# Flat-deck mecanum AGV

**Who needs it and why**
- We are a small robot maker. Our customers in workshops and canteen stores want heavy loads moved sideways and turned in aisles where a cart can't steer.
- The product is a low automated guided vehicle on mecanum wheels, with a flat load deck.
- The first five go to pilot users in four months. We expect to change wiring and software once they are in use.

**Load and size**
- 400 kg, on a 1200 x 800 mm pallet or on four feet or more; nothing stands above the deck
- Deck at most 320 mm high
- At most 1700 x 1050 mm over handles and controls
- Turns on the spot in a 2.1 m aisle
- Own mass at most 250 kg

**Driving**
- 40 m/min ahead; 0.25 m/s sideways and turning
- Ramps of 5%, laden
- Indoor floors up to 5 mm out of flat under the vehicle, with joints of up to 2 mm
- 48 V battery; 4 hours at a mean of 400 W

**Fits in with**
- Magnetic floor tape and 433 MHz radio calls
- Our 48 V, 10 A plug-in charger; it must not drive while plugged in

**Safety**
- ISO 3691-4
- People detected on all four sides
- Emergency stop within reach on both long sides
- Staff can push a dead vehicle away

**Care**
- Wiped daily with a damp cloth, without rusting; no hosing
- Battery and electrics reached from above

**Volume and cost**
- 40 a year
- At most €9,000 each for parts and labour, and €10,000 for all tooling

# The design

## What one wheel has to bear

I plan for 200 kg of vehicle, but the parts add up to nearer 227 kg, so I use that. With a centred load, each wheel carries 627 · 9.81 / 4 = 1,540 N.

A 5% ramp takes 627 · 9.81 · 0.05 = 308 N. I allow as much again for rolling resistance. That asks (616 / 4) · 0.1075 = 17 N m at each wheel. Sideways the rollers turn under load, and I estimate 28 N m.

A mecanum vehicle steers by the sum of four wheel forces. If one wheel lifts, it goes off course.

## Fitting wheels under a 320 mm deck

The height is a stack: a 215 mm wheel, 32 mm of room above it, a 40 mm rail and a 3 mm deck make 290 mm. Pallet and wheels set the plan: 1500 x 860 mm, wheelbase 1200, track 760. Battery and electrics sit between the wheel wells.

| Choice | Alternative | Why it loses |
|---|---|---|
| 215 mm wheel | 254 mm | 254 + 32 + 40 + 3 = 329 mm, over the limit |
| Motor in line with the wheel | Right-angle reducer | Reducer and motor reach 254 mm inboard of the arm, and two opposite sets still leave 138 mm between them; a bevel stage would buy nothing |
| Four sprung arms | Rigid frame | It can lift a wheel on an uneven floor |
| | One rocking axle | Cheaper, but floor joints reach the load unsprung |
| Welded steel frame | Bolted aluminium profile | Lighter, but a joint that slips shifts the wheels' toe |
| 3 mm deck with lift-out bearers | 5 mm deck | Adds 1.5 · 0.86 · 2 · 7.9 = 20 kg of sheet, most of what is left under the mass limit |

## Keeping four wheels on the floor

Each drive hangs on a 12 mm steel swing arm, with 135 mm from pivot to axle and the spring 80 mm beyond. The arm is symmetrical about its long axis, so one piece serves all four corners.

The coil gives 81,500 · 6.5⁴ / (8 · 43.5³ · 8.5) = 26 N/mm. At the wheel that is 26 · (215/135)² = 66 N/mm. The payload adds 981 N a wheel and sinks the deck 15 mm. A floor 5 mm out of flat moves each wheel by about a quarter of that, which changes a wheel's load by some 80 N.

A polyurethane buffer meets the spring cup at 21 mm of wheel travel. A stud and nut stop the droop at 5 mm.

The arm's fork bolts to a pad on the frame. All four pads are faced in one set-up after welding, so weld distortion doesn't reach toe or camber.

## Rollers with 24 mm ends

Twelve rollers, 32 mm across and 80 long, make each wheel. A 608 ball bearing is 22 mm across and would leave 1 mm for core and tread at the roller's end. I use 16 mm sealed needle cups in a 20 mm steel core, on a hardened race that an 8 mm stainless pin carries.

With the load 35 mm off the roller's middle, one cup takes 1,540 · (0.5 + 35/61.4) = 1,650 N. Its static rating is about 6,200 N, to be confirmed with the supplier.

## Torque and tilting at each wheel

| | Needed | Given |
|---|---|---|
| Drive torque | 17 N m ahead, 28 sideways (estimate) | 1.27 · 40 · 0.9 = 45.7 N m; peak limited to the reducer's 120 |
| Holding on the ramp | 308 / 4 · 0.1075 = 8 N m | brake 1.5 · 40 = 60 N m |
| Tilting moment | 240 N m (estimate) | reducer's taper bearings, 360 N m |
| Speed | 40 m/min | 75 rpm · π · 0.215 = 51 m/min |

The wheel sits on the reducer's own output bearings through a short steel sleeve, so it needs no separate axle.

## Making forty a year

| Pieces | Material | Process | What it asks |
|---|---|---|---|
| Frame tubes | S235, mostly 40 x 40 x 4 and 40 x 20 x 4 | sawn, welded, then drilled and tapped | a 4 mm wall, one diameter of M4 thread |
| Hinge pads, swing arms | S355 | laser cut, machined after welding | 3 mm of stock on the pads |
| Deck, hatches | 304, 3 mm | laser cut, countersunk | flat sheets, no bends |
| Skins, panels | 304, 1.5 mm | laser cut | flat; a frame tube or backing plate behind every screw |
| Floor, bulkheads, equipment plates | aluminium 5052 | laser cut | light, flat |
| Hubs, two hands | A356 | sand cast, machined | stock on the lugs' inner faces |
| Hinge seats, sleeves, spring cups | C45 | milled or turned | few set-ups |
| Roller cores | S355 | turned, knurled | grip for the tread |
| Roller treads | polyurethane (TPU), 95 Shore A | moulded on the core | lips soft enough to strip off the mandrels |
| Battery tray, straps | galvanised DX51D | laser cut, folded | 2 mm sheet |

A vehicle has 48 treads, so 1,920 a year pay for a mould. A hub milled from solid would start as an 8 kg blank, so the hubs get patterns. Nothing else needs hard tooling, which helps both the budget and the first five vehicles.

Motors, reducers, servo drives, battery, scanners, safety relay, radio stop, screen and switches are bought.

## Seeing people from under the skirts

Four scanners look out below the skins, one on each side, 50 mm above the floor and 35 mm when laden. A configurable safety relay reads the wheel encoders and arms the fields that look the way of travel. Sideways and on the spot it allows 0.3 m/s. A stop button sits in each flank, and a radio stop acts through the right one's circuit. The charger's plug opens pilot contacts, which keep brakes and contactors dropped.

Each brake has a latching hand release, reached under the raised edge of the end skin.

## Cables, assembly and service

Motor cables bow upward between arm and bulkhead, so that the arm can swing, and pass through slit grommets with their plugs on. Wiring ducts run along both sides of the bay. Each drive has its own 20 A fuse.

The frame is welded, machined and coated first. Then come arms, wheels, bulkheads, loaded equipment plates, floor, battery, skins and deck. Three hatches open the bay. Under the middle one, two bearers lift out and leave an opening for the 230 x 440 mm battery, 538 mm long and 298 mm wide between the bearers' sockets.

## Check against the brief

| Target | Verdict |
|---|---|
| 400 kg; pallet or four feet | To be load tested; rollers, springs and reducers carry it on paper with the load centred. Off-centre loads, and single feet on the 3 mm deck, still have to be worked out |
| Deck 320 mm | Met: 290; only the 0.2 mm signs stand above it |
| 1700 x 1050 mm | Met: 1525 x 926, with the key in |
| 2.1 m aisle | Met: sweeps 1.73 m, within a 1.9 m safety field |
| 250 kg | Met on estimate: 227, over my planned 200; to be weighed |
| 40 m/min; 0.25 m/s | Met: 51 m/min; 0.3 m/s |
| 5% ramp | Met on torque. Laden, the scanners look out only 35 mm up and would take the ramp for an obstacle in their 0.7 m field at full speed, so tape markers on both sides of the foot must have the controller keep to 0.3 m/s between them, which isn't in the model yet. The field is then 0.2 m deep. With the front wheels at the foot it ends 150 + 200 = 350 mm up the ramp, which is 350 · 0.05 = 17.5 mm high there, under the 35 mm; to be tested, as is driving sideways |
| Floor 5 mm out of flat | Met by the springs: each wheel moves 5 / 4 = 1.25 mm, within 5 mm of droop and 6 mm before the buffer; to be tested |
| 2 mm joints | Missed once the treads wear, and to be tested with new ones: hub lugs clear the floor by about 2.5 mm with new treads, and wear uses that up. A 2 mm joint leaves only 2.5 - 2 = 0.5 mm for wear and for what the load squeezes the treads. Trimming the lug tips alone gains 2.8 - 2.5 = 0.3 mm, since the thrust washers beside them come next, so both must shrink; how much they can spare round the pins has to be worked out |
| 48 V; 4 h at 400 W | Met with a new battery: 48 · 40 / 400 = 4.8 h. The 4 h take 4 / 4.8 = 83% of it; the supplier must say how long it keeps that much, or it must be larger |
| Tape, radio, charger lock-out | Provided; to be tested |
| ISO 3691-4, detection all round | To be assessed and tested. An overhanging load is not guarded, and the aisle leaves only (2.1 - 1.9) / 2 = 0.1 m a side to deepen the turning field. So no load may overhang, as a sign at each end of the deck says; the 1200 x 800 mm pallet stays within the deck and, when centred, leaves both signs in view |
| Stops on both sides | Fitted, but only 226 mm above the floor, so people must stoop; to be tested with the pilot users. So staff also carry a safety-rated radio stop, at extra cost; out of its range the vehicle stops too, and answers no call until it is reset at its right panel. The safety relay's eight inputs are taken, so the receiver's two contacts are in series with the right stop button's |
| Pushing when dead | Releases and handles fitted; force not shown. Laden, rolling alone takes the 308 N I allow; the reducers' drag has to be added, and the sum tested |
| Damp wiping | Met by deck, skins and panels. Blackened steel screws and pins could rust, so the screws are stainless in handles and skins, and zinc-flake coated, at the same strength, in the wheels. The roller pins are 17-4PH stainless, which yields at some 720 MPa, against 560 for drawn C45. Hatch seams have no gasket, but lie over frame tubes; if water gets past in a wiping test, they need one |
| Access from above | Met for the battery and the units in the bay, though some at the rear have screws under a cross tube and need a ball-end key; scanners and tape sensors are reached from below, which is a miss: does the buyer accept it for these six? The flush hatches have no grips, so a suction lifter must go with each vehicle; it isn't in the parts list yet |
| First five in four months | Open; the tread mould is the longest item. Wiring can change in the slotted ducts, but the safety relay has no spare input |
| €9,000, tooling €10,000 | Not costed; parts, labour, mould and hub patterns must be quoted before release. Sawn tube, flat sheet, one arm for four corners and a single mould serve it |

Trade-offs still open:
- Treads are wearing parts, and the vehicle wants a smoother floor than the brief's until lug tips and thrust washers shrink.
- The scanners see one low plane, and the flanks have no contact edges; the ISO 3691-4 assessment must settle whether to add them.
- Laden, a wheel has 6 mm left before its buffer, so loads must stand near the middle; how near is to be worked out and put to the buyer.

Open points, not yet in the model below:
- Holding up release: smaller lug tips and thrust washers.
- Before ramps are driven: tape markers on both sides of the foot, and the controller's 0.3 m/s between them.
- To go with each vehicle: a suction lifter for the hatches.

design.py (build123d, millimetres) builds the pieces and their assembly, and ends with product, the parts list, where each made piece names the folder of its shop programs. Its other words: bodies: what moves as one, the first standing still; joins: how the copies of a body hold; joints: a tree, each at 0 in the pose drawn; stops: copies that meet at the end of a range; couples: gears, screws, belts and cables; rolls: how it runs on the floor; springs: their two ends; cables: drawn only; order: each copy with the way it comes from, and how far; show: about six seconds of the product at work; along: threaded on before the wire is fixed; carries: the load of its use; yearly: how many are made in a year; spec: the ratings, loads, sizes and flows of such a product; drives: what moves each axis; tools: tool points with their payload. Part 1 of 3:

FILE: design.py
"""Flat-deck AGV on four mecanum wheels: 1500 x 860 x 290, 400 kg payload, 48 V."""

import math
from typing import NamedTuple

from build123d import *


# ---- Deck and skins. X is forward, Y is to the left.
DECK_L, DECK_W, DECK_Z = 1500, 860, 290
DECK_T, DECK_R, SKIN_T = 3, 4, 1.5
SEAM = 1.5  # gap round each hatch
SKIN_GAP = 0.6  # between a panel and its neighbour
HATCH_X = (-470, -222, 140, 524)  # seams across the deck
HATCH_Y = 289
SCREW_INSET = 11  # from a seam to its screws
BEARER_Y, BEARER_WALL, BEARER_PLAY, SOCKET_SIZE = 90, 2, 1, (60, 32)  # lift-out tubes under the two wide hatches
CORNER_SCREW = (738, 411)
SIGN_X, SIGN_SIZE = 675, (60, 200, 0.2)  # beyond the ends of a centred pallet
EDGE_SCREW = (250, 415)
BAND_Z, SKIRT_Z = 225, 55  # lower edge of the skins over the wheels and between them
ARCH_X, ARCH_CUT = 478, 65
PANEL_W, PANEL_INSET = 330, 13
END_W = 670  # end skin below the band
END_RISE_Z, END_RISE_W, END_EAR, END_EAR_R = 80, 420, 60, 6  # raised middle of its lower edge
SKIN_TOP_Z, SKIN_LOW_Z, ARCH_SCREW_X = 279, 69, 462  # screw rows
POST_SCREW_Z, END_SCREW_Y, END_SCREW_Z = 210, 62, 105
CLEAR = {3: 3.4, 4: 4.5, 5: 5.5, 6: 6.6, 8: 9, 10: 11}  # clearance holes
PITCH = {3: 0.5, 4: 0.7, 5: 0.8, 6: 1, 8: 1.25, 10: 1.5}
SUNK_HOLE, SUNK_D = 4.8, 9  # seat of an ISO 10642 M4 head
LEAD = 0.5  # lead-in chamfers
EDGE_BREAK = 0.3  # chamfer on both faces of deck, hatches, skins, panels and floor
DRILL_POINT = 0.6  # depth of a 118 degree point, by its radius

# ---- Controls and handle
SCREEN_AT, SCREEN_SIZE = (-34, 166), (226, 163)
SCREEN_CUT = (215, 152)  # panel cut-out of a 7 inch HMI
SCREEN_GLASS, SCREEN_PROUD, SCREEN_DEEP, SCREEN_CLAMP_Z = (178, 122), 5, 30, 30
SCREEN_SUNK, SCREEN_BEVEL = 1.5, 5  # the bezel slopes down to the glass
STOP_AT, KEY_AT, RESET_AT = (116, 226), (110, 164), (106, 126)
KEY_RUN, KEY_OVERRIDE = 45, 90  # from off; it springs back from override to run
BUTTON_D, BUTTON_HOLE, BUTTON_DEEP = 22, 22.3, 42  # IEC 60947-5-1 mounting hole
DISC_D, DISC_T, DISC_COLLAR, MUSHROOM_D, STOP_TRAVEL, RESET_TRAVEL = 60, 1, (30, 38, 6), 40, 4, 3
CHARGE_AT, SOUNDER_AT, ANTENNA_AT, STOP_ANTENNA_AT, ANTENNA_DEEP = (90, 150), (-80, 140), (-80, 200), (-135, 150), 14  # in the far panel, with a second stop button
ISOLATOR_AT, ISOLATOR_D, ISOLATOR_DEEP, ISOLATOR_NECK, ISOLATOR_STUDS = (-19, 194), 48, 36, 12, 24  # in the far panel
SPINDLE_D, SPINDLE_L, SPINDLE_SQUARE, SPINDLE_COLLAR = 10, 24, 6, (14, 2)  # the isolator's spindle, which its collar keeps in the body
HANDLE_Z, HANDLE_PLATE, HANDLE_T, HANDLE_SCREWS = 174, (92, 80), 2, (56, 54)
BAIL_AT, BAIL_W, BAIL_DROP, BAIL_D, BAIL_R = (12, 7), 80, 52, 7, 12  # knuckle above the plate's middle and off its back

# ---- Welded frame
TUBE, TUBE_LOW, TUBE_WALL, TUBE_INNER_R = 40, 20, 4, 2  # the wall gives an M4 screw one diameter of thread
FRAME_X, FRAME_Y = DECK_L / 2 - SKIN_T, DECK_W / 2 - SKIN_T
FRAME_TOP = DECK_Z - DECK_T
FRAME_UNDER, RAIL_Z = FRAME_TOP - TUBE, FRAME_TOP - TUBE / 2
LOW_UNDER, LOW_TOP = SKIN_LOW_Z - TUBE_LOW / 2, SKIN_LOW_Z + TUBE_LOW / 2
SIDE_Y, END_X, POST_Y = FRAME_Y - TUBE / 2, FRAME_X - TUBE / 2, (END_W - TUBE) / 2
PLATE_T, STRIP_T = 12, 5  # the two usual thicknesses of plate

# ---- Wheels
WHEEL_D, WHEEL_W, AXLE_X, WHEEL_Y = 215, 82, 600, 380
AXLE_Z = WHEEL_D / 2
ROLLERS, ROLLER_SLANT, ROLLER_D, ROLLER_L, ROLLER_END_D = 12, 45, 32, 80, 24
ROLLER_R = (WHEEL_D - ROLLER_D) / 2  # from the axle to a roller's axis
LUG_GAP, LUG_T, LUG_TIP, LUG_ROOT, LUG_DROP, LUG_EDGE, LUG_FACED = 82.4, 9, 15, 42, 46, 2, 19
LUG_FLARE, OUTER_KNEE, OUTER_BLEND, INNER_KNEE, INNER_BLEND = 22, 15, 22, 18, 8  # where a lug's two faces flare, below its pin
RIM_D, WAIST_D, DISH_D, DISH_FLOOR_D, DISH_R, MOUTH_R = 156, 144, 132, 120, 12, 4
DISH_Z, SPOT_D, SPOT_DEEP = 9, 50, 2  # the bolts' seat, which is spot-faced in the floor of the dish
WEB_T, HUB_BOSS_D, HUB_RECESS = 10, 68, 5  # inner side of the hub
BOLTS, BOLT_CIRCLE = 3, 36
WHEEL_TURN = {-1: 49, 1: 89}
# One roller carries a laden wheel's 1540 N, and at its end puts 1640 N on one needle cup, whose static rating is 6200: a safety of 3.8, and 3.1 with the arm on its buffer.
# The cups run on a stiff hollow race, which slopes under them by 5 minutes of arc at the most; the pin only carries its two ends.
CORE_D, CORE_L, CORE_BORE = 20, 76, 15
RACE_D, RACE_L, RACE_EDGE = 12, 76.2, 0.4  # h6 shafting
PIN_D, PIN_THREAD, PIN_SOCKET, PIN_SUNK = 8, 5, 4, 0.5
PIN_SEAT, PIN_OUT = 4, 7.5  # in the inner lug, and beyond it
NEEDLE_D, NEEDLE_L, NEEDLE_SEAT = 16, 14, 14.3  # HK1214-2RS sealed needle cup
NEEDLE_SEAT_D = NEEDLE_D - 0.015  # the middle of N6, the housing fit of a drawn cup in steel
THRUST_T, THRUST_RIM, THRUST_STEP = 3, 0.6, 1  # thrust washer: its thickness, the land of its rim
LIP_GAP, LIP_HOOK = 0.3, 0.4  # the tread's lip stands so far off the washer's rim, and reaches so far over it
SLEEVE_D, SLEEVE_BODY, SLEEVE_PILOT, SLEEVE_SPIGOT, SLEEVE_TAP = 54, 66, 6, 4, 18
SLEEVE_SINK_D, SLEEVE_SINK = 11, 14  # its screws' counterbores
SLEEVE_HOLES, OUTPUT_TURN = (1, 2, 4, 5, 7), 222.5  # the holes of the reducer's flange that they take, and the angle from the first wheel bolt to its dowel
DRIVE_PIN_D, DRIVE_PIN_L, DRIVE_PIN_CIRCLE, DRIVE_PIN_HOLE, DRIVE_PIN_OUT = 6, 16, 40, 6.1, 5
END_WASHER_D, END_WASHER_T, END_WASHER_SUNK = 22, 6, 18
FIT, PILOT_PLAY = 0.03, 0.1  # of a running fit, and of the pilot that centres a wheel
PRESS = 0.04  # needle cups and wrapped bushes come so much oversize, and the isolator's knob so much tight

# ---- Flange reducer (frame 90) and servomotor (frame 60)
# A laden wheel tilts the output with 160 N m standing, and with 240 on a roller's end at rated torque; the reducer bears 360.
RATIO, MOTOR_RPM = 40, 3000
OUTPUT_D, OUTPUT_BORE, OUTPUT_CIRCLE, OUTPUT_PLACES, OUTPUT_TAP = 63, 31.5, 50, 8, 10  # ISO 9409-1-50-7-M6: seven threads and a dowel hole
OUTPUT_Z, OUTPUT_T, OUTPUT_RECESS = 30, 11, 6  # its face from the mounting flange, its thickness, and the depth of its centring bore and dowel hole
GEAR_FLANGE, GEAR_FLANGE_T, GEAR_CIRCLE, GEAR_SCREWS = 118, 7, 109, 8
GEAR_PILOT, GEAR_PILOT_L, GEAR_NOSE, GEAR_D, GEAR_L = 90, 10, 26, 94, 104
MOTOR_W, MOTOR_PILOT, MOTOR_CIRCLE, MOTOR_FLANGE_T = 60, 50, 70, 8
MOTOR_SHAFT, MOTOR_SHAFT_L, MOTOR_KEY = 14, 30, 5
STATOR_L, BRAKE_L, ENCODER_L, SOCKET_H = 92, 34, 24, 14
LEVER_L, LEVER_W, LEVER_T, LEVER_NECK, LEVER_GRIP = 85, 12, 4, 50, (14, 24)  # hand release of the brake
LEVER_DIP, LEVER_THROW = 20, 30  # degrees below level with the brake on, and further down to free it

# ---- Suspension
# The coil gives 26 N/mm, which is 66 N/mm at the wheel. It carries the empty vehicle with the arm level and 400 kg at 15 mm of travel;
# the buffer meets the cup at 21 mm, and the limit nut ends the droop at 5 mm, with the coil still pressed.
ARM_Y, ARM_L, ARM_H, ARM_FLAT = 329, 135, 120, 60  # middle of the plate; pivot to axle; height and length of its middle
ARM_NOSE, ARM_NOSE_H, ARM_TAIL, ARM_TAIL_H, ARM_R = 25, 44, 102, 48, 15
HINGE_D, HINGE_Y, HINGE_OUT = 20, 310, 10
BOSS_D, BOSS_STEP_D, BOSS_L = 40, 36, 60
BUSH_D, BUSH_L, BUSH_FLANGE, BUSH_T = 23, 20, 30, 1.5  # ISO 3547 flanged bush
SEAT_W, SEAT_H, SEAT_BASE, SEAT_BACK, SEAT_GAP = 96, 96, 14, 42, 63.4
CHEEK, CHEEK_CUT, SEAT_BOLTS = 40, 6, (74, 74)  # a straight tool reaches the bolts past the corner post
KEEPER_SIZE, KEEPER_FLAT, KEEPER_SLOT, KEEPER_SCREW = (22, 36), 6, 5.5, (19, 10)
PAD_Y, PAD_T, PAD_LEDGE, PAD_RUN_OUT = 258, 15, 10, 10  # its inner edge; its plate, which is faced to PLATE_T below a ledge; radius where the facing ends
SPRING_X, SPRING_D, SPRING_WIRE, SPRING_COILS, SPRING_FREE = 80, 50, 6.5, 8.5, 137
SHELF_IN, SHELF_POCKET = 19, (-10, 8, -10, 10)  # its free edges and the edges of its pocket, from the spring's axis
CUP_D, CUP_H, CUP_FLANGE, CUP_PILOT, CUP_PLAY, CUP_PILOT_R = 36, 9, 3, 5, 0.25, 2
STUD_SLOT_W, STUD_TRAVEL = 12, 10  # as the arm rises, the stud wanders outward in cup and shelf: by 5 at the buffer, and by 10 if the wheel reached the frame
POST_FLANGE, POST_SPIGOT, POST_D, POST_L, POST_TAP = 4, 12, 25, 57, 18
BUFFER_D, BUFFER_L = 25, 32
LIMIT_L, LIMIT_IN, LIMIT_Z, LIMIT_NUT_H, LIMIT_WASHER = 130, 16, 93, 11, (8, 30, 2)
PIVOT_X = AXLE_X - ARM_L
BAY_X = PIVOT_X - SEAT_BACK - PLATE_T - TUBE / 2  # posts and rail behind the hinge pads
GEAR_Y = ARM_Y - PLATE_T / 2  # the reducer's flange
SLEEVE_TOP = DISH_Z - WEB_T  # from the wheel's middle plane
SLEEVE_L = WHEEL_Y + SLEEVE_TOP - GEAR_Y - OUTPUT_Z
SHELF_TOP = AXLE_Z + PLATE_T / 2
SPRING_L = FRAME_UNDER - POST_FLANGE - SHELF_TOP - CUP_FLANGE
POST_END = FRAME_UNDER - POST_L

# ---- Battery bay and electrics
BATTERY, BATTERY_X = (230, 440, 170), (HATCH_X[1] + HATCH_X[2]) / 2
TRAY_T, TRAY_HALF, TRAY_LIP, TRAY_PLAY, BEND_R = 2, 145, 25, 3, 2
STRAP_INSIDE, STRAP_W, STRAP_Y, RAIL_HOLE = BATTERY[0] + 3, 30, 130, 10  # RAIL_HOLE: screws stand so far off a battery rail's middle
STRAP_H, PAD_SIZE, PAD_X = BATTERY[2] + 4, (26, STRAP_W, 4), 95  # foam pads of 6, drawn as squeezed by a third
MOUNT_X, MOUNT_Y, MOUNT_SCREW_Y = BAY_X + 12, 260, 200  # equipment plates
MOUNT_Z = LOW_TOP + STRIP_T
FLOOR_Y = FRAME_Y - 2.5
BULKHEAD_X, BULKHEAD_Z = BAY_X - (TUBE + SKIN_T) / 2, (LOW_TOP + FRAME_UNDER) / 2
BULKHEAD_SCREW, BULKHEAD_GAP, BULKHEAD_BEAD = 60, 5, 4  # the gap takes the weldment's 3 mm; a fillet weld's leg comes on top of it
SEAL_T, SEAL_LAP, SEAL_TUCK = 6, 6, 4.5  # the sponge strip that closes the gap, how far it lies on the sheet, and how far it reaches into the tubes' round corners
GROMMET_Y, GROMMET_Z, GROMMET_HOLE, GROMMET_PITCH = 105, 195, 38, 9.5
MOTOR_LEADS, SENSOR_LEAD = {"motor": 8, "brake": 5, "encoder": 6}, 4  # diameters, from a grommet's lowest hole up
DUCT_Y, DUCT_L, DUCT, DUCT_T = 302, 720, 40, 1.5
DUCT_HOLE = 14  # its holes stand so far off its middle, where a straight driver passes the inner rail
DRIVE_AT, DRIVE_SIZE, DRIVE_SCREWS = (282, 212), (150, 95, 37), (138, 70)
DRIVE_PLUGS = {"motor": (45, 0), "brake": (26, 0), "encoder": (8, 0), "plus": (-45, -32), "minus": (-45, -20), "bus in": (-45, 6), "bus out": (-45, 28),
               "stop in": (-22, 14), "stop out": (-22, 36), "speed": (-22, -14)}
PLUG_H = 10
BOARD_AT, BOARD_SIZE, BOARD_T, BOARD_R, BOARD_SCREWS, SPACER_H = (-280, -20), (100, 160), 1.6, 3, (90, 150), 8
BOARD_PLUGS = {"supply": (40, -54), "right scanner": (40, -35), "rear scanner": (40, -16), "rear tape": (40, 8), "left scanner": (40, 32), "radio": (40, 56), "sounder": (-4, 66),
               "relay": (-40, -58), "screen": (-40, -36), "front scanner": (-40, -13), "front tape": (-40, 10), "drives": (-40, 56)}
RADIO_AT, RADIO_SIZE, RADIO_SCREWS = (-280, 105), (100, 50, 24), 88
RADIO_PLUGS = {"data": (22, 0), "antenna": (-22, 0)}
CONTACTOR_AT, CONTACTOR_D, CONTACTOR_H, CONTACTOR_SCREWS = (305, 48), 52, 58, 68
CONTACTOR_PLUGS = {"in": (0, 13), "out": (0, -13), "coil": (-16, 0), "mirror": (16, 0)}
CHOPPER_AT, CHOPPER_SIZE, CHOPPER_SCREWS = (305, -112), (100, 56, 36), 88
CHOPPER_PLUGS = {"plus": (-22, 10), "minus": (-22, -10)}
RECEIVER_AT, RECEIVER_SIZE, RECEIVER_SCREWS = (305, 112), (100, 50, 30), 88  # of the radio stop
RECEIVER_PLUGS = {"stop in": (-22, -10), "stop out": (-22, 10), "supply": (22, 10), "antenna": (22, -10)}
DIN_X, DIN_L, DIN_SCREWS = 200, 324, 260
DIN_W, DIN_H, DIN_T, DIN_HAT = 35, 7.5, 1, 27  # EN 60715 top-hat rail
MODULE_DEEP, MODULE_SHOULDER, TERMINAL_X = 88, 46, 34
MODULES = {"Breaker": (36, 68, 2), "Control fuse": (18, 62, 1), "Precharge relay": (22, 70, 2), "Fuse block": (72, 62, 4), "Return block": (45, 50, 4), "Converter": (40, 84, 2),
           "Safety relay": (90, 90, 11)}  # width, height, terminals a side
RELAY_LEADS = {-1: ("reset", "override", "right stop", "right scanner", "rear scanner", "front scanner", "rear right speed", "rear left speed", "left scanner", "left stop", "pilot"),
               1: ("board", "front right speed", "stop chain", "contactor", "precharge", "mirror 2", "mirror 1", "front left speed", "supply")}  # along each of its shoulders
SENSOR_PLATE, SENSOR_Z, SENSOR_SCREW_Y, SENSOR_SLOT = (210, 42), 60, 95, 12
SCAN_Z, SCANNER_W, SCANNER_H, SCANNER_HEAD, SCANNER_SCREWS = 50, 60, 48, (52, 20), 76  # one at each end and each flank; all look out under the skins
SCANNER_T, SCANNER_PLAY = 3, 3  # its bracket, and the room round its head in the floor
SCANNER_UNDER, SCANNER_AXIS = SCAN_Z + SCANNER_HEAD[1] / 2, SCANNER_T + SCANNER_W / 2  # its body above the ground, and its axis from the rail
SCANNER_PLUGS = {"board": -42, "relay": -20}  # from its back
ANTENNA_THREAD = 18
TAPE_SIZE, TAPE_SCREWS = (160, 30, 25), 140

SIDES = (-1, 1)
SCANNED = ("rear", "front", "right", "left")
CORNERS = {"rear right": (-1, -1), "front right": (1, -1), "front left": (1, 1), "rear left": (-1, 1)}
ON_BASE, UNDER_TOP = (Align.CENTER, Align.CENTER, Align.MIN), (Align.CENTER, Align.CENTER, Align.MAX)


# ---- Hole patterns
def grid(width, height, centre=(0, 0)):
    return [(centre[0] + a * width / 2, centre[1] + b * height / 2) for a in SIDES for b in SIDES]


def ring(diameter, count, start=0):
    angles = [math.radians(start + 360 * k / count) for k in range(count)]
    return [(diameter / 2 * math.cos(a), diameter / 2 * math.sin(a)) for a in angles]


def hatch_screws(k):
    left, right = HATCH_X[k] + SCREW_INSET, HATCH_X[k + 1] - SCREW_INSET
    return [(x, y * (HATCH_Y - SCREW_INSET)) for x in (left, right) for y in (-1, 0, 1)]


FIELD_SCREWS_X = (HATCH_X[0] - SCREW_INSET, (HATCH_X[0] + HATCH_X[-1]) / 2, HATCH_X[-1] + SCREW_INSET)
DECK_SCREWS = [*grid(2 * CORNER_SCREW[0], 2 * CORNER_SCREW[1]), *grid(2 * EDGE_SCREW[0], 2 * EDGE_SCREW[1]),
               *[(s * CORNER_SCREW[0], 0) for s in SIDES], *[(x, s * (HATCH_Y + SCREW_INSET)) for x in FIELD_SCREWS_X for s in SIDES]]
HATCH_SCREWS = [p for k in range(3) for p in hatch_screws(k)]
SKIN_SCREWS = [(CORNER_SCREW[0], SKIN_TOP_Z), *[(x, z) for x in (PANEL_W / 2 + PANEL_INSET, ARCH_SCREW_X) for z in (SKIN_TOP_Z, SKIN_LOW_Z)]]
PANEL_SCREWS = [(s * (PANEL_W / 2 - PANEL_INSET), z) for s in SIDES for z in (SKIN_TOP_Z, SKIN_LOW_Z)]
SIDE_SCREWS = [(s * x, z) for s in SIDES for x, z in SKIN_SCREWS] + PANEL_SCREWS
END_SCREWS = [*[(k * CORNER_SCREW[1], SKIN_TOP_Z) for k in (-1, 0, 1)], *[(s * POST_Y, POST_SCREW_Z) for s in SIDES]]
HANDLE_HOLES, SKIRT_SCREWS = grid(*HANDLE_SCREWS, (0, HANDLE_Z)), [(s * END_SCREW_Y, END_SCREW_Z) for s in SIDES]
BATTERY_RAILS_X = [BATTERY_X + s * TRAY_HALF for s in SIDES]
FLOOR_SCREWS = [*[(x * BAY_X, s * SIDE_Y) for x in (-1, 0, 1) for s in SIDES], *[(x, 0) for x in (-BAY_X, *BATTERY_RAILS_X, BAY_X)]]
BULKHEAD_SCREWS = grid(2 * HATCH_Y, 2 * BULKHEAD_SCREW, (0, BULKHEAD_Z))
STRAP_SCREWS = grid(2 * (TRAY_HALF - RAIL_HOLE), 2 * STRAP_Y)
DRIVE_PINS = ring(DRIVE_PIN_CIRCLE, 2 * BOLTS, 90 / BOLTS)[2:4]  # between the wheel bolts and the flange screws
GEAR_HOLES = ring(GEAR_CIRCLE, GEAR_SCREWS, 180 / GEAR_SCREWS)
OUTPUT_HOLES = ring(OUTPUT_CIRCLE, OUTPUT_PLACES, OUTPUT_TURN)  # the first is the dowel's
SLEEVE_SCREWS = [OUTPUT_HOLES[k] for k in SLEEVE_HOLES]  # clear of the wheel bolts


def mount_screws(end):
    return [(x, s * MOUNT_SCREW_Y) for x in (end * BAY_X, BATTERY_X + end * (TRAY_HALF + RAIL_HOLE)) for s in SIDES]


def drive_screws(end):
    return [p for s in SIDES for p in grid(*DRIVE_SCREWS, (end * DRIVE_AT[0], s * DRIVE_AT[1]))]


RADIO_FEET = [(RADIO_AT[0] + s * RADIO_SCREWS / 2, RADIO_AT[1]) for s in SIDES]
CONTACTOR_FEET = grid(CONTACTOR_SCREWS, 2 * CONTACTOR_AT[1], (CONTACTOR_AT[0], 0))
CHOPPER_FEET = [(CHOPPER_AT[0] + s * CHOPPER_SCREWS / 2, CHOPPER_AT[1]) for s in SIDES]
RECEIVER_FEET = [(RECEIVER_AT[0] + s * RECEIVER_SCREWS / 2, RECEIVER_AT[1]) for s in SIDES]
DIN_FEET = [(DIN_X, s * DIN_SCREWS / 2) for s in SIDES]
CONTROL_TAPS = {4: drive_screws(-1) + RADIO_FEET, 3: grid(*BOARD_SCREWS, BOARD_AT)}
POWER_TAPS = {4: drive_screws(1) + CONTACTOR_FEET + CHOPPER_FEET + RECEIVER_FEET + DIN_FEET}
SENSOR_TAPS = {4: [(s * TAPE_SCREWS / 2, SENSOR_Z) for s in SIDES]}
PAD_TAPS, BACKER_TAPS = {10: grid(*SEAT_BOLTS)}, {5: HANDLE_HOLES}


# ---- Frame
class Tube(NamedTuple):
    """A tube along X. Its tapped holes are (x, offset from the middle of the face, thread) in the top, the -Y, the bottom and the +Y wall."""
    length: float
    height: float = TUBE
    wall: float = TUBE_WALL
    mitred: bool = False
    top: list = []
    front: list = []
    under: list = []
    back: list = []

    def holes(self):
        """Each hole's mouth, the normal of its face, and its thread."""
        return [*[((x, y, self.height / 2), (0, 0, 1), m) for x, y, m in self.top], *[((x, -TUBE / 2, z), (0, -1, 0), m) for x, z, m in self.front],
                *[((x, y, -self.height / 2), (0, 0, -1), m) for x, y, m in self.under], *[((x, TUBE / 2, z), (0, 1, 0), m) for x, z, m in self.back]]


def inner_rail(side):
    return Tube(2 * (FRAME_X - TUBE), top=[(x, y - side * HATCH_Y, 4) for x, y in DECK_SCREWS + HATCH_SCREWS if abs(y - side * HATCH_Y) < TUBE / 2])


POST_Z = (LOW_UNDER + FRAME_UNDER) / 2
TOP_SIDE_RAIL = Tube(2 * FRAME_X, mitred=True, top=[(s * EDGE_SCREW[0], SIDE_Y - EDGE_SCREW[1], 4) for s in SIDES],
                     front=[(x, z - RAIL_Z, 4) for x, z in SIDE_SCREWS if z == SKIN_TOP_Z])
TOP_END_RAIL = Tube(2 * FRAME_Y, mitred=True, top=[(k * CORNER_SCREW[1], END_X - CORNER_SCREW[0], 4) for k in (-1, 0, 1)],
                    front=[(y, z - RAIL_Z, 4) for y, z in END_SCREWS if z == SKIN_TOP_Z])
LEFT_INNER_RAIL, RIGHT_INNER_RAIL = inner_rail(1), inner_rail(-1)
CROSS_TUBE = Tube(2 * HATCH_Y - TUBE, top=[(0, s * SCREW_INSET, 4) for s in SIDES])
CORNER_POST = Tube(FRAME_UNDER - LOW_UNDER, top=[(POST_SCREW_Z - POST_Z, 0, 4)])
SIDE_POST = Tube(FRAME_UNDER - LOW_TOP)
BAY_POST = SIDE_POST._replace(top=[(s * BULKHEAD_SCREW, 0, 4) for s in SIDES])
LOW_END_RAIL = Tube(END_W - 2 * TUBE, front=[(s * END_SCREW_Y, 0, 4) for s in SIDES], back=[(s * SCANNER_SCREWS / 2, 0, 4) for s in SIDES])
LOW_SIDE_RAIL = Tube(2 * ARCH_X - 4, TUBE_LOW, front=[(x, 0, 4) for x, z in SIDE_SCREWS if z == SKIN_LOW_Z], under=[(k * BAY_X, 0, 4) for k in (-1, 0, 1)],
                     back=[(s * SCANNER_SCREWS / 2, 0, 4) for s in SIDES])
BAY_RAIL = Tube(2 * (FRAME_Y - TUBE), TUBE_LOW, top=[(s * MOUNT_SCREW_Y, 0, 4) for s in SIDES], under=[(0, 0, 4)],
                front=[(s * SENSOR_SCREW_Y, 0, 4) for s in SIDES])
BATTERY_RAIL = Tube(2 * (FRAME_Y - TUBE), TUBE_LOW, under=[(0, 0, 4)],
                    top=[hole for s in SIDES for hole in ((s * MOUNT_SCREW_Y, -RAIL_HOLE, 4), (s * STRAP_Y, RAIL_HOLE, 4), (s * (DUCT_Y + DUCT_HOLE), 0, 4))])
BATTERY_BEARER, FRONT_BEARER = [Tube(HATCH_X[k + 1] - HATCH_X[k] - TUBE - 3 * BEARER_PLAY, TUBE_LOW, BEARER_WALL) for k in (1, 2)]


def frame_tube(tube):
    with BuildPart() as part:
        with BuildSketch(Plane.YZ):
            RectangleRounded(TUBE, tube.height, TUBE_INNER_R + tube.wall)
            RectangleRounded(TUBE - 2 * tube.wall, tube.height - 2 * tube.wall, TUBE_INNER_R, mode=Mode.SUBTRACT)
        extrude(amount=tube.length / 2, both=True)
        if tube.mitred:
            with BuildSketch():
                Trapezoid(tube.length + 2, TUBE + 2, 45)
            extrude(amount=tube.height, both=True, mode=Mode.INTERSECT)
        for mouth, normal, thread in tube.holes():
            with Locations(Plane(mouth, z_dir=normal)):
                Hole(thread / 2, 1.5 * tube.wall)
    return part.part


def make_top_side_rail():
    return frame_tube(TOP_SIDE_RAIL)


def make_top_end_rail():
    return frame_tube(TOP_END_RAIL)


def make_left_inner_rail():
    return frame_tube(LEFT_INNER_RAIL)


def make_right_inner_rail():
    return frame_tube(RIGHT_INNER_RAIL)


def make_cross_tube():
    return frame_tube(CROSS_TUBE)


def make_corner_post():
    return frame_tube(CORNER_POST)


def make_bay_post():
    return frame_tube(BAY_POST)


def make_side_post():
    return frame_tube(SIDE_POST)


def make_low_end_rail():
    return frame_tube(LOW_END_RAIL)


def make_low_side_rail():
    """Its ends lie open in the wheel arches."""
    with BuildPart() as part:
        add(frame_tube(LOW_SIDE_RAIL))
        chamfer([edge for end in part.faces().filter_by(Axis.X) for edge in end.outer_wire().edges()], LEAD)
    return part.part


def make_bay_rail():
    return frame_tube(BAY_RAIL)


def make_battery_rail():
    return frame_tube(BATTERY_RAIL)


def holes(points, diameter):
    """Round holes in the sketch that is being drawn."""
    with Locations(*points):
        Circle(diameter / 2, mode=Mode.SUBTRACT)


def span(x0, x1, y0, y1, radius, mode=Mode.ADD):
    """A rounded rectangle, by its edges, in the sketch that is being drawn."""
    with Locations(((x0 + x1) / 2, (y0 + y1) / 2)):
        RectangleRounded(abs(x1 - x0), abs(y1 - y0), radius, mode=mode)


PAD_INNER, PAD_FACED = PAD_Y - HINGE_Y, SEAT_W / 2 + 4  # where the facing begins and ends


def make_hinge_pad():
    """X points outward and Y upward. The face at z = 0 sets the wheel's toe, and the ledge above it the camber."""
    with BuildPart() as part:
        with BuildSketch(Plane.XY.offset(-PLATE_T)):
            span(PAD_INNER, FRAME_Y - TUBE - HINGE_Y - 1, -SEAT_H / 2, SEAT_H / 2 + PAD_LEDGE, 3)
            span(0, SIDE_Y - HINGE_Y, LOW_TOP - AXLE_Z, AXLE_Z - LOW_TOP, 3)  # a tongue that reaches the outer post
            holes(PAD_TAPS[10], 10)
        extrude(amount=PAD_T)
        with BuildSketch(Plane.XZ):
            with Locations((0, PAD_RUN_OUT)):
                SlotCenterToCenter(2 * PAD_FACED, 2 * PAD_RUN_OUT)
        extrude(amount=SEAT_H / 2, both=True, mode=Mode.SUBTRACT)
    return part.part


def make_opposite_hinge_pad():
    with BuildPart() as part:
        mirror(make_hinge_pad(), about=Plane.XZ)
    return part.part


def make_handle_backer():
    with BuildPart() as part:
        with BuildSketch():
            span(-HANDLE_PLATE[1] / 2, HANDLE_PLATE[1] / 2, END_SCREW_Z + TUBE / 2, FRAME_UNDER, 2)
            holes(BACKER_TAPS[5], 5)
        extrude(amount=PLATE_T / 2, both=True)
    return part.part


# ---- Deck and skins
def open_edges(plate):
    """The cut edges that a hand meets: all but those of the holes that a screw or a panel unit covers."""
    return [edge for edge in plate.edges().filter_by(Plane.XY) if not edge.is_closed or edge.radius > BUTTON_HOLE]


def make_deck():
    with BuildPart() as part:
        with BuildSketch():
            RectangleRounded(DECK_L, DECK_W, DECK_R)
            span(HATCH_X[0] - SEAM / 2, HATCH_X[-1] + SEAM / 2, -HATCH_Y - SEAM / 2, HATCH_Y + SEAM / 2, 2, Mode.SUBTRACT)
        extrude(amount=-DECK_T)
        chamfer(open_edges(part), EDGE_BREAK)
        with Locations(*DECK_SCREWS):
            CounterSinkHole(SUNK_HOLE / 2, SUNK_D / 2, DECK_T, 90)
    return part.part


def hatch(k):
    with BuildPart() as part:
        with BuildSketch():
            span(HATCH_X[k] + SEAM / 2, HATCH_X[k + 1] - SEAM / 2, -HATCH_Y + SEAM / 2, HATCH_Y - SEAM / 2, 1.5)
        extrude(amount=-DECK_T)
        chamfer(open_edges(part), EDGE_BREAK)
        with Locations(*hatch_screws(k)):
            CounterSinkHole(SUNK_HOLE / 2, SUNK_D / 2, DECK_T, 90)
    return part.part


def make_rear_hatch():
    return hatch(0)


def make_battery_hatch():
    return hatch(1)


def make_front_hatch():
    return hatch(2)


def make_load_sign():
    with BuildPart() as part:
        Box(*SIGN_SIZE, align=ON_BASE)
    return part.part


def make_battery_bearer():
    return frame_tube(BATTERY_BEARER)


def make_front_bearer():
    return frame_tube(FRONT_BEARER)


def make_bearer_socket():
    """The origin is the floor of the notch that a bearer drops into."""
    width, height = SOCKET_SIZE
    top = TUBE_LOW - 2
    with BuildPart() as part:
        with BuildSketch():
            span(-width / 2, width / 2, top - height, top, 2)
            span(-(TUBE + BEARER_PLAY) / 2, (TUBE + BEARER_PLAY) / 2, 0, TUBE, 2, Mode.SUBTRACT)
        extrude(amount=PLATE_T)
    return part.part


def make_side_skin():
    seam, tip = (PANEL_W + SKIN_GAP) / 2, DECK_L / 2
    with BuildPart() as part:
        with BuildSketch() as blank:
            Polygon((seam, SKIRT_Z), (ARCH_X, SKIRT_Z), (ARCH_X, BAND_Z - ARCH_CUT), (ARCH_X + ARCH_CUT, BAND_Z), (tip, BAND_Z), (tip, FRAME_TOP), (seam, FRAME_TOP), align=None)
            fillet(blank.vertices(), 1)
            holes(SKIN_SCREWS, CLEAR[4])
        extrude(amount=SKIN_T / 2, both=True)
        chamfer(open_edges(part), EDGE_BREAK)
    return part.part


def make_end_skin():
    tip = FRAME_Y - SKIN_GAP / 2
    half = [(END_RISE_W / 2, END_RISE_Z), (END_W / 2 - END_EAR, SKIRT_Z), (END_W / 2, SKIRT_Z), (END_W / 2, BAND_Z), (tip, BAND_Z), (tip, FRAME_TOP)]
    with BuildPart() as part:
        with BuildSketch() as blank:
            Polygon(*half, *[(-y, z) for y, z in reversed(half)], align=None)
            fillet(blank.vertices().filter_by(lambda v: abs(v.X) < END_W / 2 - 1), 40)
            fillet(blank.vertices().filter_by(lambda v: abs(v.X) > END_W / 2 - 1 and v.Y >= BAND_Z), 2)
            fillet(blank.vertices().filter_by(lambda v: abs(v.X) > END_W / 2 - 1 and v.Y < END_RISE_Z), END_EAR_R)
            holes(END_SCREWS + SKIRT_SCREWS, CLEAR[4])
            holes(HANDLE_HOLES, CLEAR[5])
        extrude(amount=SKIN_T / 2, both=True)
        chamfer(open_edges(part), EDGE_BREAK)
    return part.part


def make_control_panel():
    with BuildPart() as part:
        with BuildSketch():
            span(-(PANEL_W - SKIN_GAP) / 2, (PANEL_W - SKIN_GAP) / 2, SKIRT_Z, FRAME_TOP, 1)
            with Locations(SCREEN_AT):
                RectangleRounded(*SCREEN_CUT, 2, mode=Mode.SUBTRACT)
            holes([STOP_AT, KEY_AT, RESET_AT], BUTTON_HOLE)
            holes(PANEL_SCREWS, CLEAR[4])
        extrude(amount=SKIN_T / 2, both=True)
        chamfer(open_edges(part), EDGE_BREAK)
    return part.part


def make_charge_panel():
    with BuildPart() as part:
        with BuildSketch():
            span(-(PANEL_W - SKIN_GAP) / 2, (PANEL_W - SKIN_GAP) / 2, SKIRT_Z, FRAME_TOP, 1)
            holes([STOP_AT, CHARGE_AT, SOUNDER_AT, ISOLATOR_AT], BUTTON_HOLE)
            holes([ANTENNA_AT, STOP_ANTENNA_AT], ANTENNA_THREAD + 0.5)
            holes(PANEL_SCREWS, CLEAR[4])
        extrude(amount=SKIN_T / 2, both=True)
        chamfer(open_edges(part), EDGE_BREAK)
    return part.part


# ---- Sheet metal inside
def make_floor():
    with BuildPart() as part:
        with BuildSketch():
            RectangleRounded(2 * BAY_X + TUBE - 4, 2 * FLOOR_Y, 5)
            holes(FLOOR_SCREWS, CLEAR[4])
            holes([(0, s * (FRAME_Y - TUBE - SCANNER_AXIS)) for s in SIDES], SCANNER_HEAD[0] + 2 * SCANNER_PLAY)
        extrude(amount=SKIN_T)
        chamfer(open_edges(part), EDGE_BREAK)
    return part.part


def bay_opening(bearers, gap, bottom, bead=0):
    """The bay's section between the side rails, less a gap along the deck and every tube. Under the inner rails, bead leaves room for the posts' fillet welds."""
    edge = FRAME_Y - TUBE - gap
    with BuildSketch(mode=Mode.PRIVATE) as opening:
        span(-edge, edge, bottom, FRAME_TOP - gap, 1)
        for y in (-HATCH_Y, HATCH_Y):
            span(y - TUBE / 2 - gap, y + TUBE / 2 + gap, FRAME_UNDER - gap - bead, FRAME_TOP + TUBE, TUBE_INNER_R + TUBE_WALL, Mode.SUBTRACT)
        for y in bearers:
            span(y - TUBE / 2 - gap, y + TUBE / 2 + gap, FRAME_TOP - TUBE_LOW - gap, FRAME_TOP + TUBE, TUBE_INNER_R + BEARER_WALL, Mode.SUBTRACT)
    return opening.sketch


def bulkhead(bearers):
    """It shuts the bay off from the wheel wells. It lies on the two bay posts alone, and ends above the bay rail and its welds."""
    with BuildPart() as part:
        with BuildSketch():
            add(bay_opening(bearers, BULKHEAD_GAP, MOUNT_Z + BULKHEAD_GAP, BULKHEAD_BEAD))
            holes(BULKHEAD_SCREWS, CLEAR[4])
            holes([(k * GROMMET_Y, GROMMET_Z) for k in (-1, 0, 1)], GROMMET_HOLE)
        extrude(amount=SKIN_T / 2, both=True)
    return part.part


def bulkhead_seal(bearers):
    """A sponge strip, stuck round a bulkhead's edge once that is screwed on. It is drawn as it lies squeezed against deck, tubes and equipment plate."""
    with BuildPart() as part:
        with BuildSketch(Plane.XY.offset(-SKIN_T / 2)):
            add(bay_opening([], -SEAL_TUCK, SKIN_LOW_Z))
            with Locations((0, FRAME_TOP + TUBE / 2)):
                Rectangle(DECK_W, TUBE, mode=Mode.SUBTRACT)
            for y, z, height in ((HATCH_Y, RAIL_Z, TUBE), (SIDE_Y, RAIL_Z, TUBE), (SIDE_Y, SKIN_LOW_Z, TUBE_LOW)):
                with Locations((-y, z), (y, z)):
                    RectangleRounded(TUBE, height, TUBE_INNER_R + TUBE_WALL, mode=Mode.SUBTRACT)
            for y in bearers:
                span(y - TUBE / 2, y + TUBE / 2, FRAME_TOP - TUBE_LOW, FRAME_TOP + TUBE, TUBE_INNER_R + BEARER_WALL, Mode.SUBTRACT)
            Rectangle(2 * MOUNT_Y, 2 * MOUNT_Z, mode=Mode.SUBTRACT)
            add(bay_opening(bearers, BULKHEAD_GAP + SEAL_LAP, MOUNT_Z + BULKHEAD_GAP + SEAL_LAP, BULKHEAD_BEAD), mode=Mode.SUBTRACT)
        extrude(amount=SEAL_T)
        add(bulkhead(bearers), mode=Mode.SUBTRACT)
    return part.part


def make_bulkhead():
    return bulkhead([])


def make_front_bulkhead():
    """It is notched for the front hatch's bearers."""
    return bulkhead([-BEARER_Y, BEARER_Y])


def make_bulkhead_seal():
    return bulkhead_seal([])


def make_front_bulkhead_seal():
    return bulkhead_seal([-BEARER_Y, BEARER_Y])


def make_battery_tray():
    inside = BATTERY[1] + 2 * TRAY_PLAY
    with BuildPart() as part:
        with BuildSketch(Plane.YZ):
            span(-inside / 2 - TRAY_T, inside / 2 + TRAY_T, 0, 2 * TRAY_LIP, BEND_R + TRAY_T)
            span(-inside / 2, inside / 2, TRAY_T, 2 * TRAY_LIP - TRAY_T, BEND_R, Mode.SUBTRACT)
            Rectangle(2 * inside, 2 * TRAY_LIP, mode=Mode.INTERSECT)
        extrude(amount=TRAY_HALF, both=True)
        with Locations(*STRAP_SCREWS):
            Hole(CLEAR[4] / 2)
    return part.part


def make_battery_strap():
    leg, top, foot = (STRAP_INSIDE + TRAY_T) / 2, STRAP_H + TRAY_T / 2, TRAY_T / 2
    with BuildPart() as part:
        with BuildSketch(Plane.XZ):
            with BuildLine():
                FilletPolyline((-TRAY_HALF, foot), (-leg, foot), (-leg, top), (leg, top), (leg, foot), (TRAY_HALF, foot), radius=BEND_R + TRAY_T / 2)
            trace(line_width=TRAY_T)
        extrude(amount=STRAP_W / 2, both=True)
        with Locations(*[(s * (TRAY_HALF - RAIL_HOLE), 0) for s in SIDES]):
            Hole(CLEAR[4] / 2)
    return part.part


def make_battery_pad():
    with BuildPart() as part:
        Box(*PAD_SIZE, align=UNDER_TOP)
    return part.part


def equipment_plate(end, taps):
    with BuildPart() as part:
        with BuildSketch():
            span(BATTERY_X + end * (TRAY_HALF + 1.5), end * MOUNT_X, -MOUNT_Y, MOUNT_Y, 5)
            holes(mount_screws(end), CLEAR[4])
            for thread, points in taps.items():
                holes(points, thread)
        extrude(amount=STRIP_T)
    return part.part


def make_control_plate():
    return equipment_plate(-1, CONTROL_TAPS)


def make_power_plate():
    return equipment_plate(1, POWER_TAPS)


def make_sensor_plate():
    bottom = SENSOR_Z - TAPE_SIZE[1] / 2 - 1
    with BuildPart() as part:
        with BuildSketch():
            span(-SENSOR_PLATE[0] / 2, SENSOR_PLATE[0] / 2, bottom, bottom + SENSOR_PLATE[1], 5)
            with Locations(*[(s * SENSOR_SCREW_Y, SKIN_LOW_Z) for s in SIDES]):
                SlotCenterToCenter(SENSOR_SLOT, CLEAR[4], rotation=90, mode=Mode.SUBTRACT)
            for thread, points in SENSOR_TAPS.items():
                holes(points, thread)
        extrude(amount=STRIP_T / 2, both=True)
    return part.part


# ---- Suspension
def turned(*outline):
    """A body of revolution about Z, from the (radius, z) corners of its half section."""
    with BuildPart() as part:
        with BuildSketch(Plane.XZ):
            Polygon(*outline, align=None)
        revolve(axis=Axis.Z)
    return part.part


def drilled(diameter, depth):
    """What a drill takes out below z = 0: depth at full diameter, then its point."""
    return turned((0, 0), (diameter / 2, 0), (diameter / 2, -depth), (0, -depth - DRILL_POINT * diameter / 2))


def bush(bore, outside, length):
    """A plain ring that stands on z = 0."""
    with BuildPart() as part:
        Cylinder(outside / 2, length, align=ON_BASE)
        Hole(bore / 2)
    return part.part


def make_swing_arm():
    """The axle is at the origin. The arm is the same either way up, so one piece serves all four corners."""
    half = [(-ARM_L - ARM_NOSE, ARM_NOSE_H / 2), (-ARM_FLAT / 2, ARM_H / 2), (ARM_FLAT / 2, ARM_H / 2), (ARM_TAIL, ARM_TAIL_H / 2)]
    with BuildPart() as part:
        with BuildSketch() as blank:
            Polygon(*[(x, -y) for x, y in half], *reversed(half), align=None)
            fillet(blank.vertices(), ARM_R)
            holes([(0, 0)], GEAR_PILOT)  # H7, for the pilot of a frame 90 reducer
            holes(GEAR_HOLES, 5)
            holes([(-ARM_L, 0)], BOSS_STEP_D + 0.3)
        extrude(amount=PLATE_T / 2, both=True)
        chamfer(part.edges().filter_by(GeomType.CIRCLE).filter_by(lambda e: abs(e.radius - GEAR_PILOT / 2) < 0.01).sort_by(Axis.Z)[-1], LEAD)
    return part.part


BOSS_STEP = GEAR_Y - HINGE_Y  # the shoulder that the arm lies on
BOSS_OUTLINE = [(BOSS_STEP_D / 2 - LEAD, BOSS_L / 2), (BOSS_STEP_D / 2, BOSS_L / 2 - LEAD), (BOSS_STEP_D / 2, BOSS_STEP), (BOSS_D / 2, BOSS_STEP),
                (BOSS_D / 2, LEAD - BOSS_L / 2), (BOSS_D / 2 - LEAD, -BOSS_L / 2)]


def make_pivot_boss():
    with BuildPart() as part:
        add(turned((0, BOSS_L / 2), *BOSS_OUTLINE, (0, -BOSS_L / 2)))
        Hole(BUSH_D / 2)  # H7, for the ISO 3547 bushes
        chamfer(part.edges().filter_by(GeomType.CIRCLE).sort_by(SortBy.RADIUS)[:2], LEAD)
    return part.part


def stud_slot(mode):
    """The limit stud's way, along X from the spring's axis, in the sketch that is being drawn."""
    with Locations((STUD_TRAVEL / 2, 0)):
        SlotCenterToCenter(STUD_TRAVEL, STUD_SLOT_W, mode=mode)


def make_spring_shelf():
    """X points away from the pivot, and Y toward the arm. Its pocket takes the cup one way round only."""
    tail, root = ARM_TAIL - SPRING_X, GEAR_Y - HATCH_Y
    with BuildPart() as part:
        with BuildSketch() as blank:
            Polygon((-SHELF_IN, -SHELF_IN), (tail, -SHELF_IN), (tail, root), (-SHELF_IN, root), align=None)
            fillet(blank.vertices().group_by(Axis.Y)[0], ARM_R)
            span(*SHELF_POCKET, CUP_PILOT_R - CUP_PLAY, Mode.SUBTRACT)
            stud_slot(Mode.SUBTRACT)
        extrude(amount=PLATE_T / 2, both=True)
    return part.part


def make_hinge_seat():
    """A fork with its pin along Y through the origin, and its base toward -X."""
    with BuildPart() as part:
        with BuildSketch(Plane.YZ.offset(-SEAT_BACK)):
            Rectangle(SEAT_W, SEAT_H)
            holes(grid(*SEAT_BOLTS), CLEAR[10])
        extrude(amount=SEAT_BASE)
        with BuildSketch(Plane.YZ.offset(SEAT_BASE - SEAT_BACK)):
            Rectangle(SEAT_W, CHEEK)
            Rectangle(SEAT_GAP, CHEEK, mode=Mode.SUBTRACT)
        extrude(amount=SEAT_BACK - SEAT_BASE + CHEEK / 2)
        chamfer(part.edges().filter_by(Axis.Y).group_by(Axis.X)[-1], CHEEK_CUT)
        with Locations(Plane.XZ.offset(SEAT_W / 2)):
            CounterSinkHole(HINGE_D / 2, HINGE_D / 2 + LEAD, SEAT_W, 90)
            with Locations(*[(-KEEPER_SCREW[0], s * KEEPER_SCREW[1]) for s in SIDES]):
                Hole(5 / 2, (SEAT_W - SEAT_GAP) / 2)
    return part.part


def make_hinge_pin():
    with BuildPart() as part:
        with Locations((0, 0, SEAT_W / 2)):
            Cylinder(HINGE_D / 2, SEAT_W + HINGE_OUT, align=UNDER_TOP)  # h6 shafting
        chamfer(part.edges().filter_by(GeomType.CIRCLE), 2 * LEAD)
        with Locations((-KEEPER_FLAT, 0, -SEAT_W / 2)):
            Box(HINGE_D, HINGE_D, KEEPER_SLOT, align=(Align.MAX, Align.CENTER, Align.MAX), mode=Mode.SUBTRACT)
    return part.part


def make_keeper_plate():
    with BuildPart() as part:
        with BuildSketch():
            span(-KEEPER_FLAT - KEEPER_SIZE[0], -KEEPER_FLAT - 0.1, -KEEPER_SIZE[1] / 2, KEEPER_SIZE[1] / 2, 3)
            holes([(-KEEPER_SCREW[0], s * KEEPER_SCREW[1]) for s in SIDES], CLEAR[5])
        extrude(amount=STRIP_T)
    return part.part


POST_OUTLINE = [(POST_D / 2 - LEAD, POST_L), (POST_D / 2, POST_L - LEAD), (POST_D / 2, POST_FLANGE + POST_SPIGOT + 4),
                (CUP_D / 2, POST_SPIGOT), (CUP_D / 2, POST_FLANGE), (SPRING_D / 2, POST_FLANGE), (SPRING_D / 2, 0)]


def make_spring_post():
    """Its thread is cut in the welded frame, in the set-up that faces the hinge pads."""
    with BuildPart() as part:
        add(turned((0, POST_L), *POST_OUTLINE, (0, 0)))
        with Locations((0, 0, POST_L)):
            Hole(8 / 2, POST_TAP)
    return part.part


CUP_OUTLINE = [(CUP_D / 2 - LEAD, CUP_H), (CUP_D / 2, CUP_H - LEAD), (CUP_D / 2, CUP_FLANGE), (SPRING_D / 2 - 1, CUP_FLANGE), (SPRING_D / 2 - 1, 0)]
CUP_TONGUE = [edge - math.copysign(CUP_PLAY, edge) for edge in SHELF_POCKET]


def make_spring_cup():
    """It centres the coil, and its top is the buffer's anvil. A tongue in the shelf's pocket keeps its slot in line with the arm, 1.5 clear of the limit stud at the least."""
    with BuildPart() as part:
        add(turned((0, CUP_H), *CUP_OUTLINE, (0, 0)))
        with BuildSketch():
            span(*CUP_TONGUE, CUP_PILOT_R)
        extrude(amount=-CUP_PILOT)
        chamfer(part.edges().group_by(Axis.Z)[0], LEAD)
        with BuildSketch():
            stud_slot(Mode.ADD)
        extrude(amount=CUP_H, both=True, mode=Mode.SUBTRACT)
    return part.part


def make_coil_spring():
    return bush(SPRING_D - 2 * SPRING_WIRE, SPRING_D, SPRING_L)


def make_bump_buffer():
    """Its bore is drawn as stretched over the limit stud."""
    return bush(8, BUFFER_D, BUFFER_L)


def make_hinge_bush():
    bore, back = HINGE_D / 2 + FIT, (BUSH_D + PRESS) / 2
    return turned((bore, BUSH_T), (bore, -BUSH_L), (back - 0.4, -BUSH_L), (back, 1 - BUSH_L), (back, 0), (BUSH_FLANGE / 2, 0), (BUSH_FLANGE / 2, BUSH_T))


# ---- Wheels. Z is the axle and points outward; hand is 1 for a left-hand wheel and -1 for a right-hand one.
def roller_seat(k, hand):
    """The middle of roller k in its wheel, with Z along its pin."""
    return Rot(0, 0, 360 / ROLLERS * k) * Pos(ROLLER_R, 0, 0) * Rot(hand * ROLLER_SLANT, 0, 0)


def lug_pair(stock):
    """The two fingers that carry one roller, flared into the rim; stock is what the milling takes off their inner faces."""
    near, far = LUG_GAP / 2, LUG_GAP / 2 + LUG_T
    with BuildPart() as part:
        with BuildSketch(Plane.XZ) as flank:
            Polygon((LUG_TIP, near), (LUG_TIP, far), (-OUTER_KNEE, far), (-LUG_DROP, far + LUG_FLARE), (-LUG_DROP, near - LUG_FLARE), (-INNER_KNEE, near), align=None)
            fillet(flank.vertices().filter_by(lambda v: abs(v.X + OUTER_KNEE) < 0.01), OUTER_BLEND)
            fillet(flank.vertices().filter_by(lambda v: abs(v.X + INNER_KNEE) < 0.01), INNER_BLEND)
        extrude(amount=LUG_ROOT, both=True)
        with BuildSketch() as finger:
            Circle(LUG_TIP / 2)
            Polygon((0, LUG_TIP / 2), (-LUG_DROP, LUG_ROOT / 2), (-LUG_DROP, -LUG_ROOT / 2), (0, -LUG_TIP / 2), align=None)
        extrude(amount=2 * far, mode=Mode.INTERSECT)
        outer_edges = part.edges().filter_by(lambda e: e.center().Z > far - 0.01 and e.center().X > 1 - LUG_DROP)
        fillet(outer_edges.filter_by(lambda e: abs(e.center().Y) > 1 or e.center().X > 0), LUG_EDGE)
        if stock:
            with BuildSketch(Plane.XY.offset(near)):
                add(finger.sketch_local)
                Rectangle(LUG_FACED, LUG_ROOT, mode=Mode.INTERSECT)
            extrude(amount=-stock)
        mirror(about=Plane.XY)
    return part.part

def dishes():
    """The two hollows of a hub, less the boss on its inner side."""
    mouth, floor, lip, rim = DISH_D / 2, DISH_FLOOR_D / 2, DISH_D / 2 + 2 * MOUTH_R, WHEEL_W / 2
    with BuildPart() as part:
        with BuildSketch(Plane.XZ) as section:
            Polygon((0, DISH_Z + SPOT_DEEP), (floor, DISH_Z + SPOT_DEEP), (mouth, rim - 1), (lip, rim + 1), (0, rim + 1), align=None)
            Polygon((0, SLEEVE_TOP - HUB_RECESS), (0, -rim - 1), (lip, -rim - 1), (mouth, 1 - rim), (floor, SLEEVE_TOP),
                    (HUB_BOSS_D / 2 + HUB_RECESS, SLEEVE_TOP), (HUB_BOSS_D / 2, SLEEVE_TOP - HUB_RECESS), align=None)
            fillet(section.vertices().filter_by(lambda v: abs(v.X - floor) < 0.01), DISH_R)
            fillet(section.vertices().filter_by(lambda v: abs(v.X - mouth) < 0.01), MOUTH_R)
        revolve(axis=Axis.Z)
    return part.part


def hub_casting(hand, stock=0.0):
    """A waisted drum with a web, and twelve slanted lugs on each rim, flush with its face."""
    rim, end = RIM_D / 2, WHEEL_W / 2 + 1
    with BuildPart() as part:
        with BuildSketch(Plane.XZ):
            with BuildLine():
                Polyline((rim, end), (0, end), (0, -end), (rim, -end))
                ThreePointArc((rim, -end), (WAIST_D / 2, 0), (rim, end))
            make_face()
        revolve(axis=Axis.Z)
        with Locations(*[roller_seat(k, hand) for k in range(ROLLERS)]):
            add(lug_pair(stock))
        Cylinder(WHEEL_D / 2, WHEEL_W, mode=Mode.INTERSECT)
        add(dishes(), mode=Mode.SUBTRACT)
    return part.part


def hub(hand):
    with BuildPart() as part:
        add(hub_casting(hand))
        with Locations(Plane((0, 0, SLEEVE_TOP - HUB_RECESS), z_dir=(0, 0, -1))):
            Hole(SLEEVE_D / 2, HUB_RECESS)  # H7
        chamfer(part.edges().filter_by(GeomType.CIRCLE).filter_by(lambda e: abs(e.radius - SLEEVE_D / 2) < 0.01).sort_by(Axis.Z)[0], LEAD)
        with Locations((0, 0, DISH_Z + SPOT_DEEP)):
            Hole(SPOT_D / 2, SPOT_DEEP)
        with Locations((0, 0), *ring(BOLT_CIRCLE, BOLTS)):
            Hole(CLEAR[8] / 2)
        with Locations(*[Plane((x, y, SLEEVE_TOP), z_dir=(0, 0, -1)) for x, y in DRIVE_PINS]):
            add(drilled(DRIVE_PIN_HOLE, DRIVE_PIN_OUT + LEAD), mode=Mode.SUBTRACT)
        with Locations(*[roller_seat(k, hand) for k in range(ROLLERS)]):
            with Locations((0, 0, LUG_GAP / 2 + LUG_T)):
                CounterSinkHole(PIN_D / 2, PIN_D / 2 + LEAD, LUG_T + 1, 90)
            with Locations((0, 0, -LUG_GAP / 2)):  # the pin's full shank bears in the inner lug too
                add(drilled(PIN_D, PIN_SEAT), mode=Mode.SUBTRACT)
                Cylinder(CLEAR[PIN_THREAD] / 2, LUG_T + 1, align=UNDER_TOP, mode=Mode.SUBTRACT)
    return part.part


def make_left_hand_hub():
    return hub(1)


def make_right_hand_hub():
    return hub(-1)


# Half section of the recess in each end of a tread. Its lip holds the thrust washer captive, and keeps the grease in and the grit out.
RECESS = [(CORE_D / 2 + LIP_GAP, CORE_L / 2), (CORE_D / 2 + LIP_GAP, CORE_L / 2 + THRUST_STEP),
          (CORE_D / 2 - LIP_HOOK, CORE_L / 2 + THRUST_STEP + LIP_GAP + LIP_HOOK), (CORE_D / 2 - LIP_HOOK, ROLLER_L / 2)]


def make_roller_tread():
    """The barrel's arc keeps the wheel's outline round to a few hundredths."""
    end = [(CORE_D / 2, CORE_L / 2), *RECESS, (ROLLER_END_D / 2, ROLLER_L / 2)]
    with BuildPart() as part:
        with BuildSketch(Plane.XZ):
            with BuildLine():
                Polyline(*reversed(end), *[(r, -z) for r, z in end])
                ThreePointArc((ROLLER_END_D / 2, -ROLLER_L / 2), (ROLLER_D / 2, 0), (ROLLER_END_D / 2, ROLLER_L / 2))
            make_face()
        revolve(axis=Axis.Z)
    return part.part


def make_roller_core():  # knurled under the tread
    with BuildPart() as part:
        Cylinder(CORE_D / 2, CORE_L)
        with Locations(*both_ends([Location()], CORE_L / 2)):
            CounterBoreHole(CORE_BORE / 2, NEEDLE_SEAT_D / 2, NEEDLE_SEAT)  # seats of the HK1214-2RS needle cups
        chamfer([face.inner_wires()[0].edge() for face in part.faces().filter_by(Axis.Z).sort_by(SortBy.AREA)[-2:]], 0.3)
    return part.part


def make_roller_race():
    """The needles' hardened inner race. It lies on the pin between the two thrust washers, and its chamfers lead it through the cups' seals."""
    with BuildPart() as part:
        Cylinder(RACE_D / 2, RACE_L)
        Hole(PIN_D / 2)  # H7
        chamfer(part.edges().filter_by(GeomType.CIRCLE), RACE_EDGE)
    return part.part


THRUST_BORE, THRUST_R = PIN_D + 0.2, CORE_D / 2 - THRUST_STEP
THRUST_OUTLINE = [(THRUST_R - LEAD, THRUST_T), (THRUST_R, THRUST_T - LEAD), (THRUST_R, THRUST_RIM + THRUST_STEP), (CORE_D / 2, THRUST_RIM), (CORE_D / 2, 0)]


def make_thrust_washer():
    """Its greased back bears on the whole end of the core, with 6 MPa at rated torque; its chamfers lead it in between the lugs, and the pin into it."""
    with BuildPart() as part:
        add(turned((0, THRUST_T), *THRUST_OUTLINE, (0, 0)))
        with Locations((0, 0, THRUST_T)):
            CounterSinkHole(THRUST_BORE / 2, THRUST_BORE / 2 + LEAD, THRUST_T, 90)
    return part.part


PIN_END = LUG_GAP / 2 + LUG_T - PIN_SUNK
PIN_SHOULDER, PIN_TIP = -LUG_GAP / 2 - PIN_SEAT, -LUG_GAP / 2 - LUG_T - PIN_OUT
PIN_THREAD_END = 1 - LUG_GAP / 2 - LUG_T
PIN_TAIL = [(PIN_THREAD / 2 - 0.6, PIN_TIP), (PIN_THREAD / 2, PIN_TIP + 0.6), (PIN_THREAD / 2, PIN_SHOULDER - DRILL_POINT * (PIN_D - PIN_THREAD) / 2), (PIN_D / 2, PIN_SHOULDER)]


def make_roller_pin():
    """Bright 17-4PH bar, h9, aged to H1150. Its nut draws the coned shoulder into the inner lug; the outer end floats, so the lugs aren't pulled together."""
    with BuildPart() as part:
        add(turned((0, PIN_TIP), *PIN_TAIL, (PIN_D / 2, PIN_END - 0.3), (PIN_D / 2 - 0.3, PIN_END), (0, PIN_END)))
        with Locations((0, 0, PIN_END)):
            Hole(PIN_SOCKET / 2, PIN_SOCKET + 2)
        with BuildSketch(Plane.XY.offset(PIN_END)):
            RegularPolygon(PIN_SOCKET / 2 + 0.02, 6, major_radius=False)
        extrude(amount=-PIN_SOCKET, mode=Mode.SUBTRACT)
    return part.part


PILOT_R, SPIGOT_R, SLEEVE_END = (SLEEVE_D - PILOT_PLAY) / 2, (OUTPUT_BORE - FIT) / 2, -SLEEVE_L - SLEEVE_SPIGOT
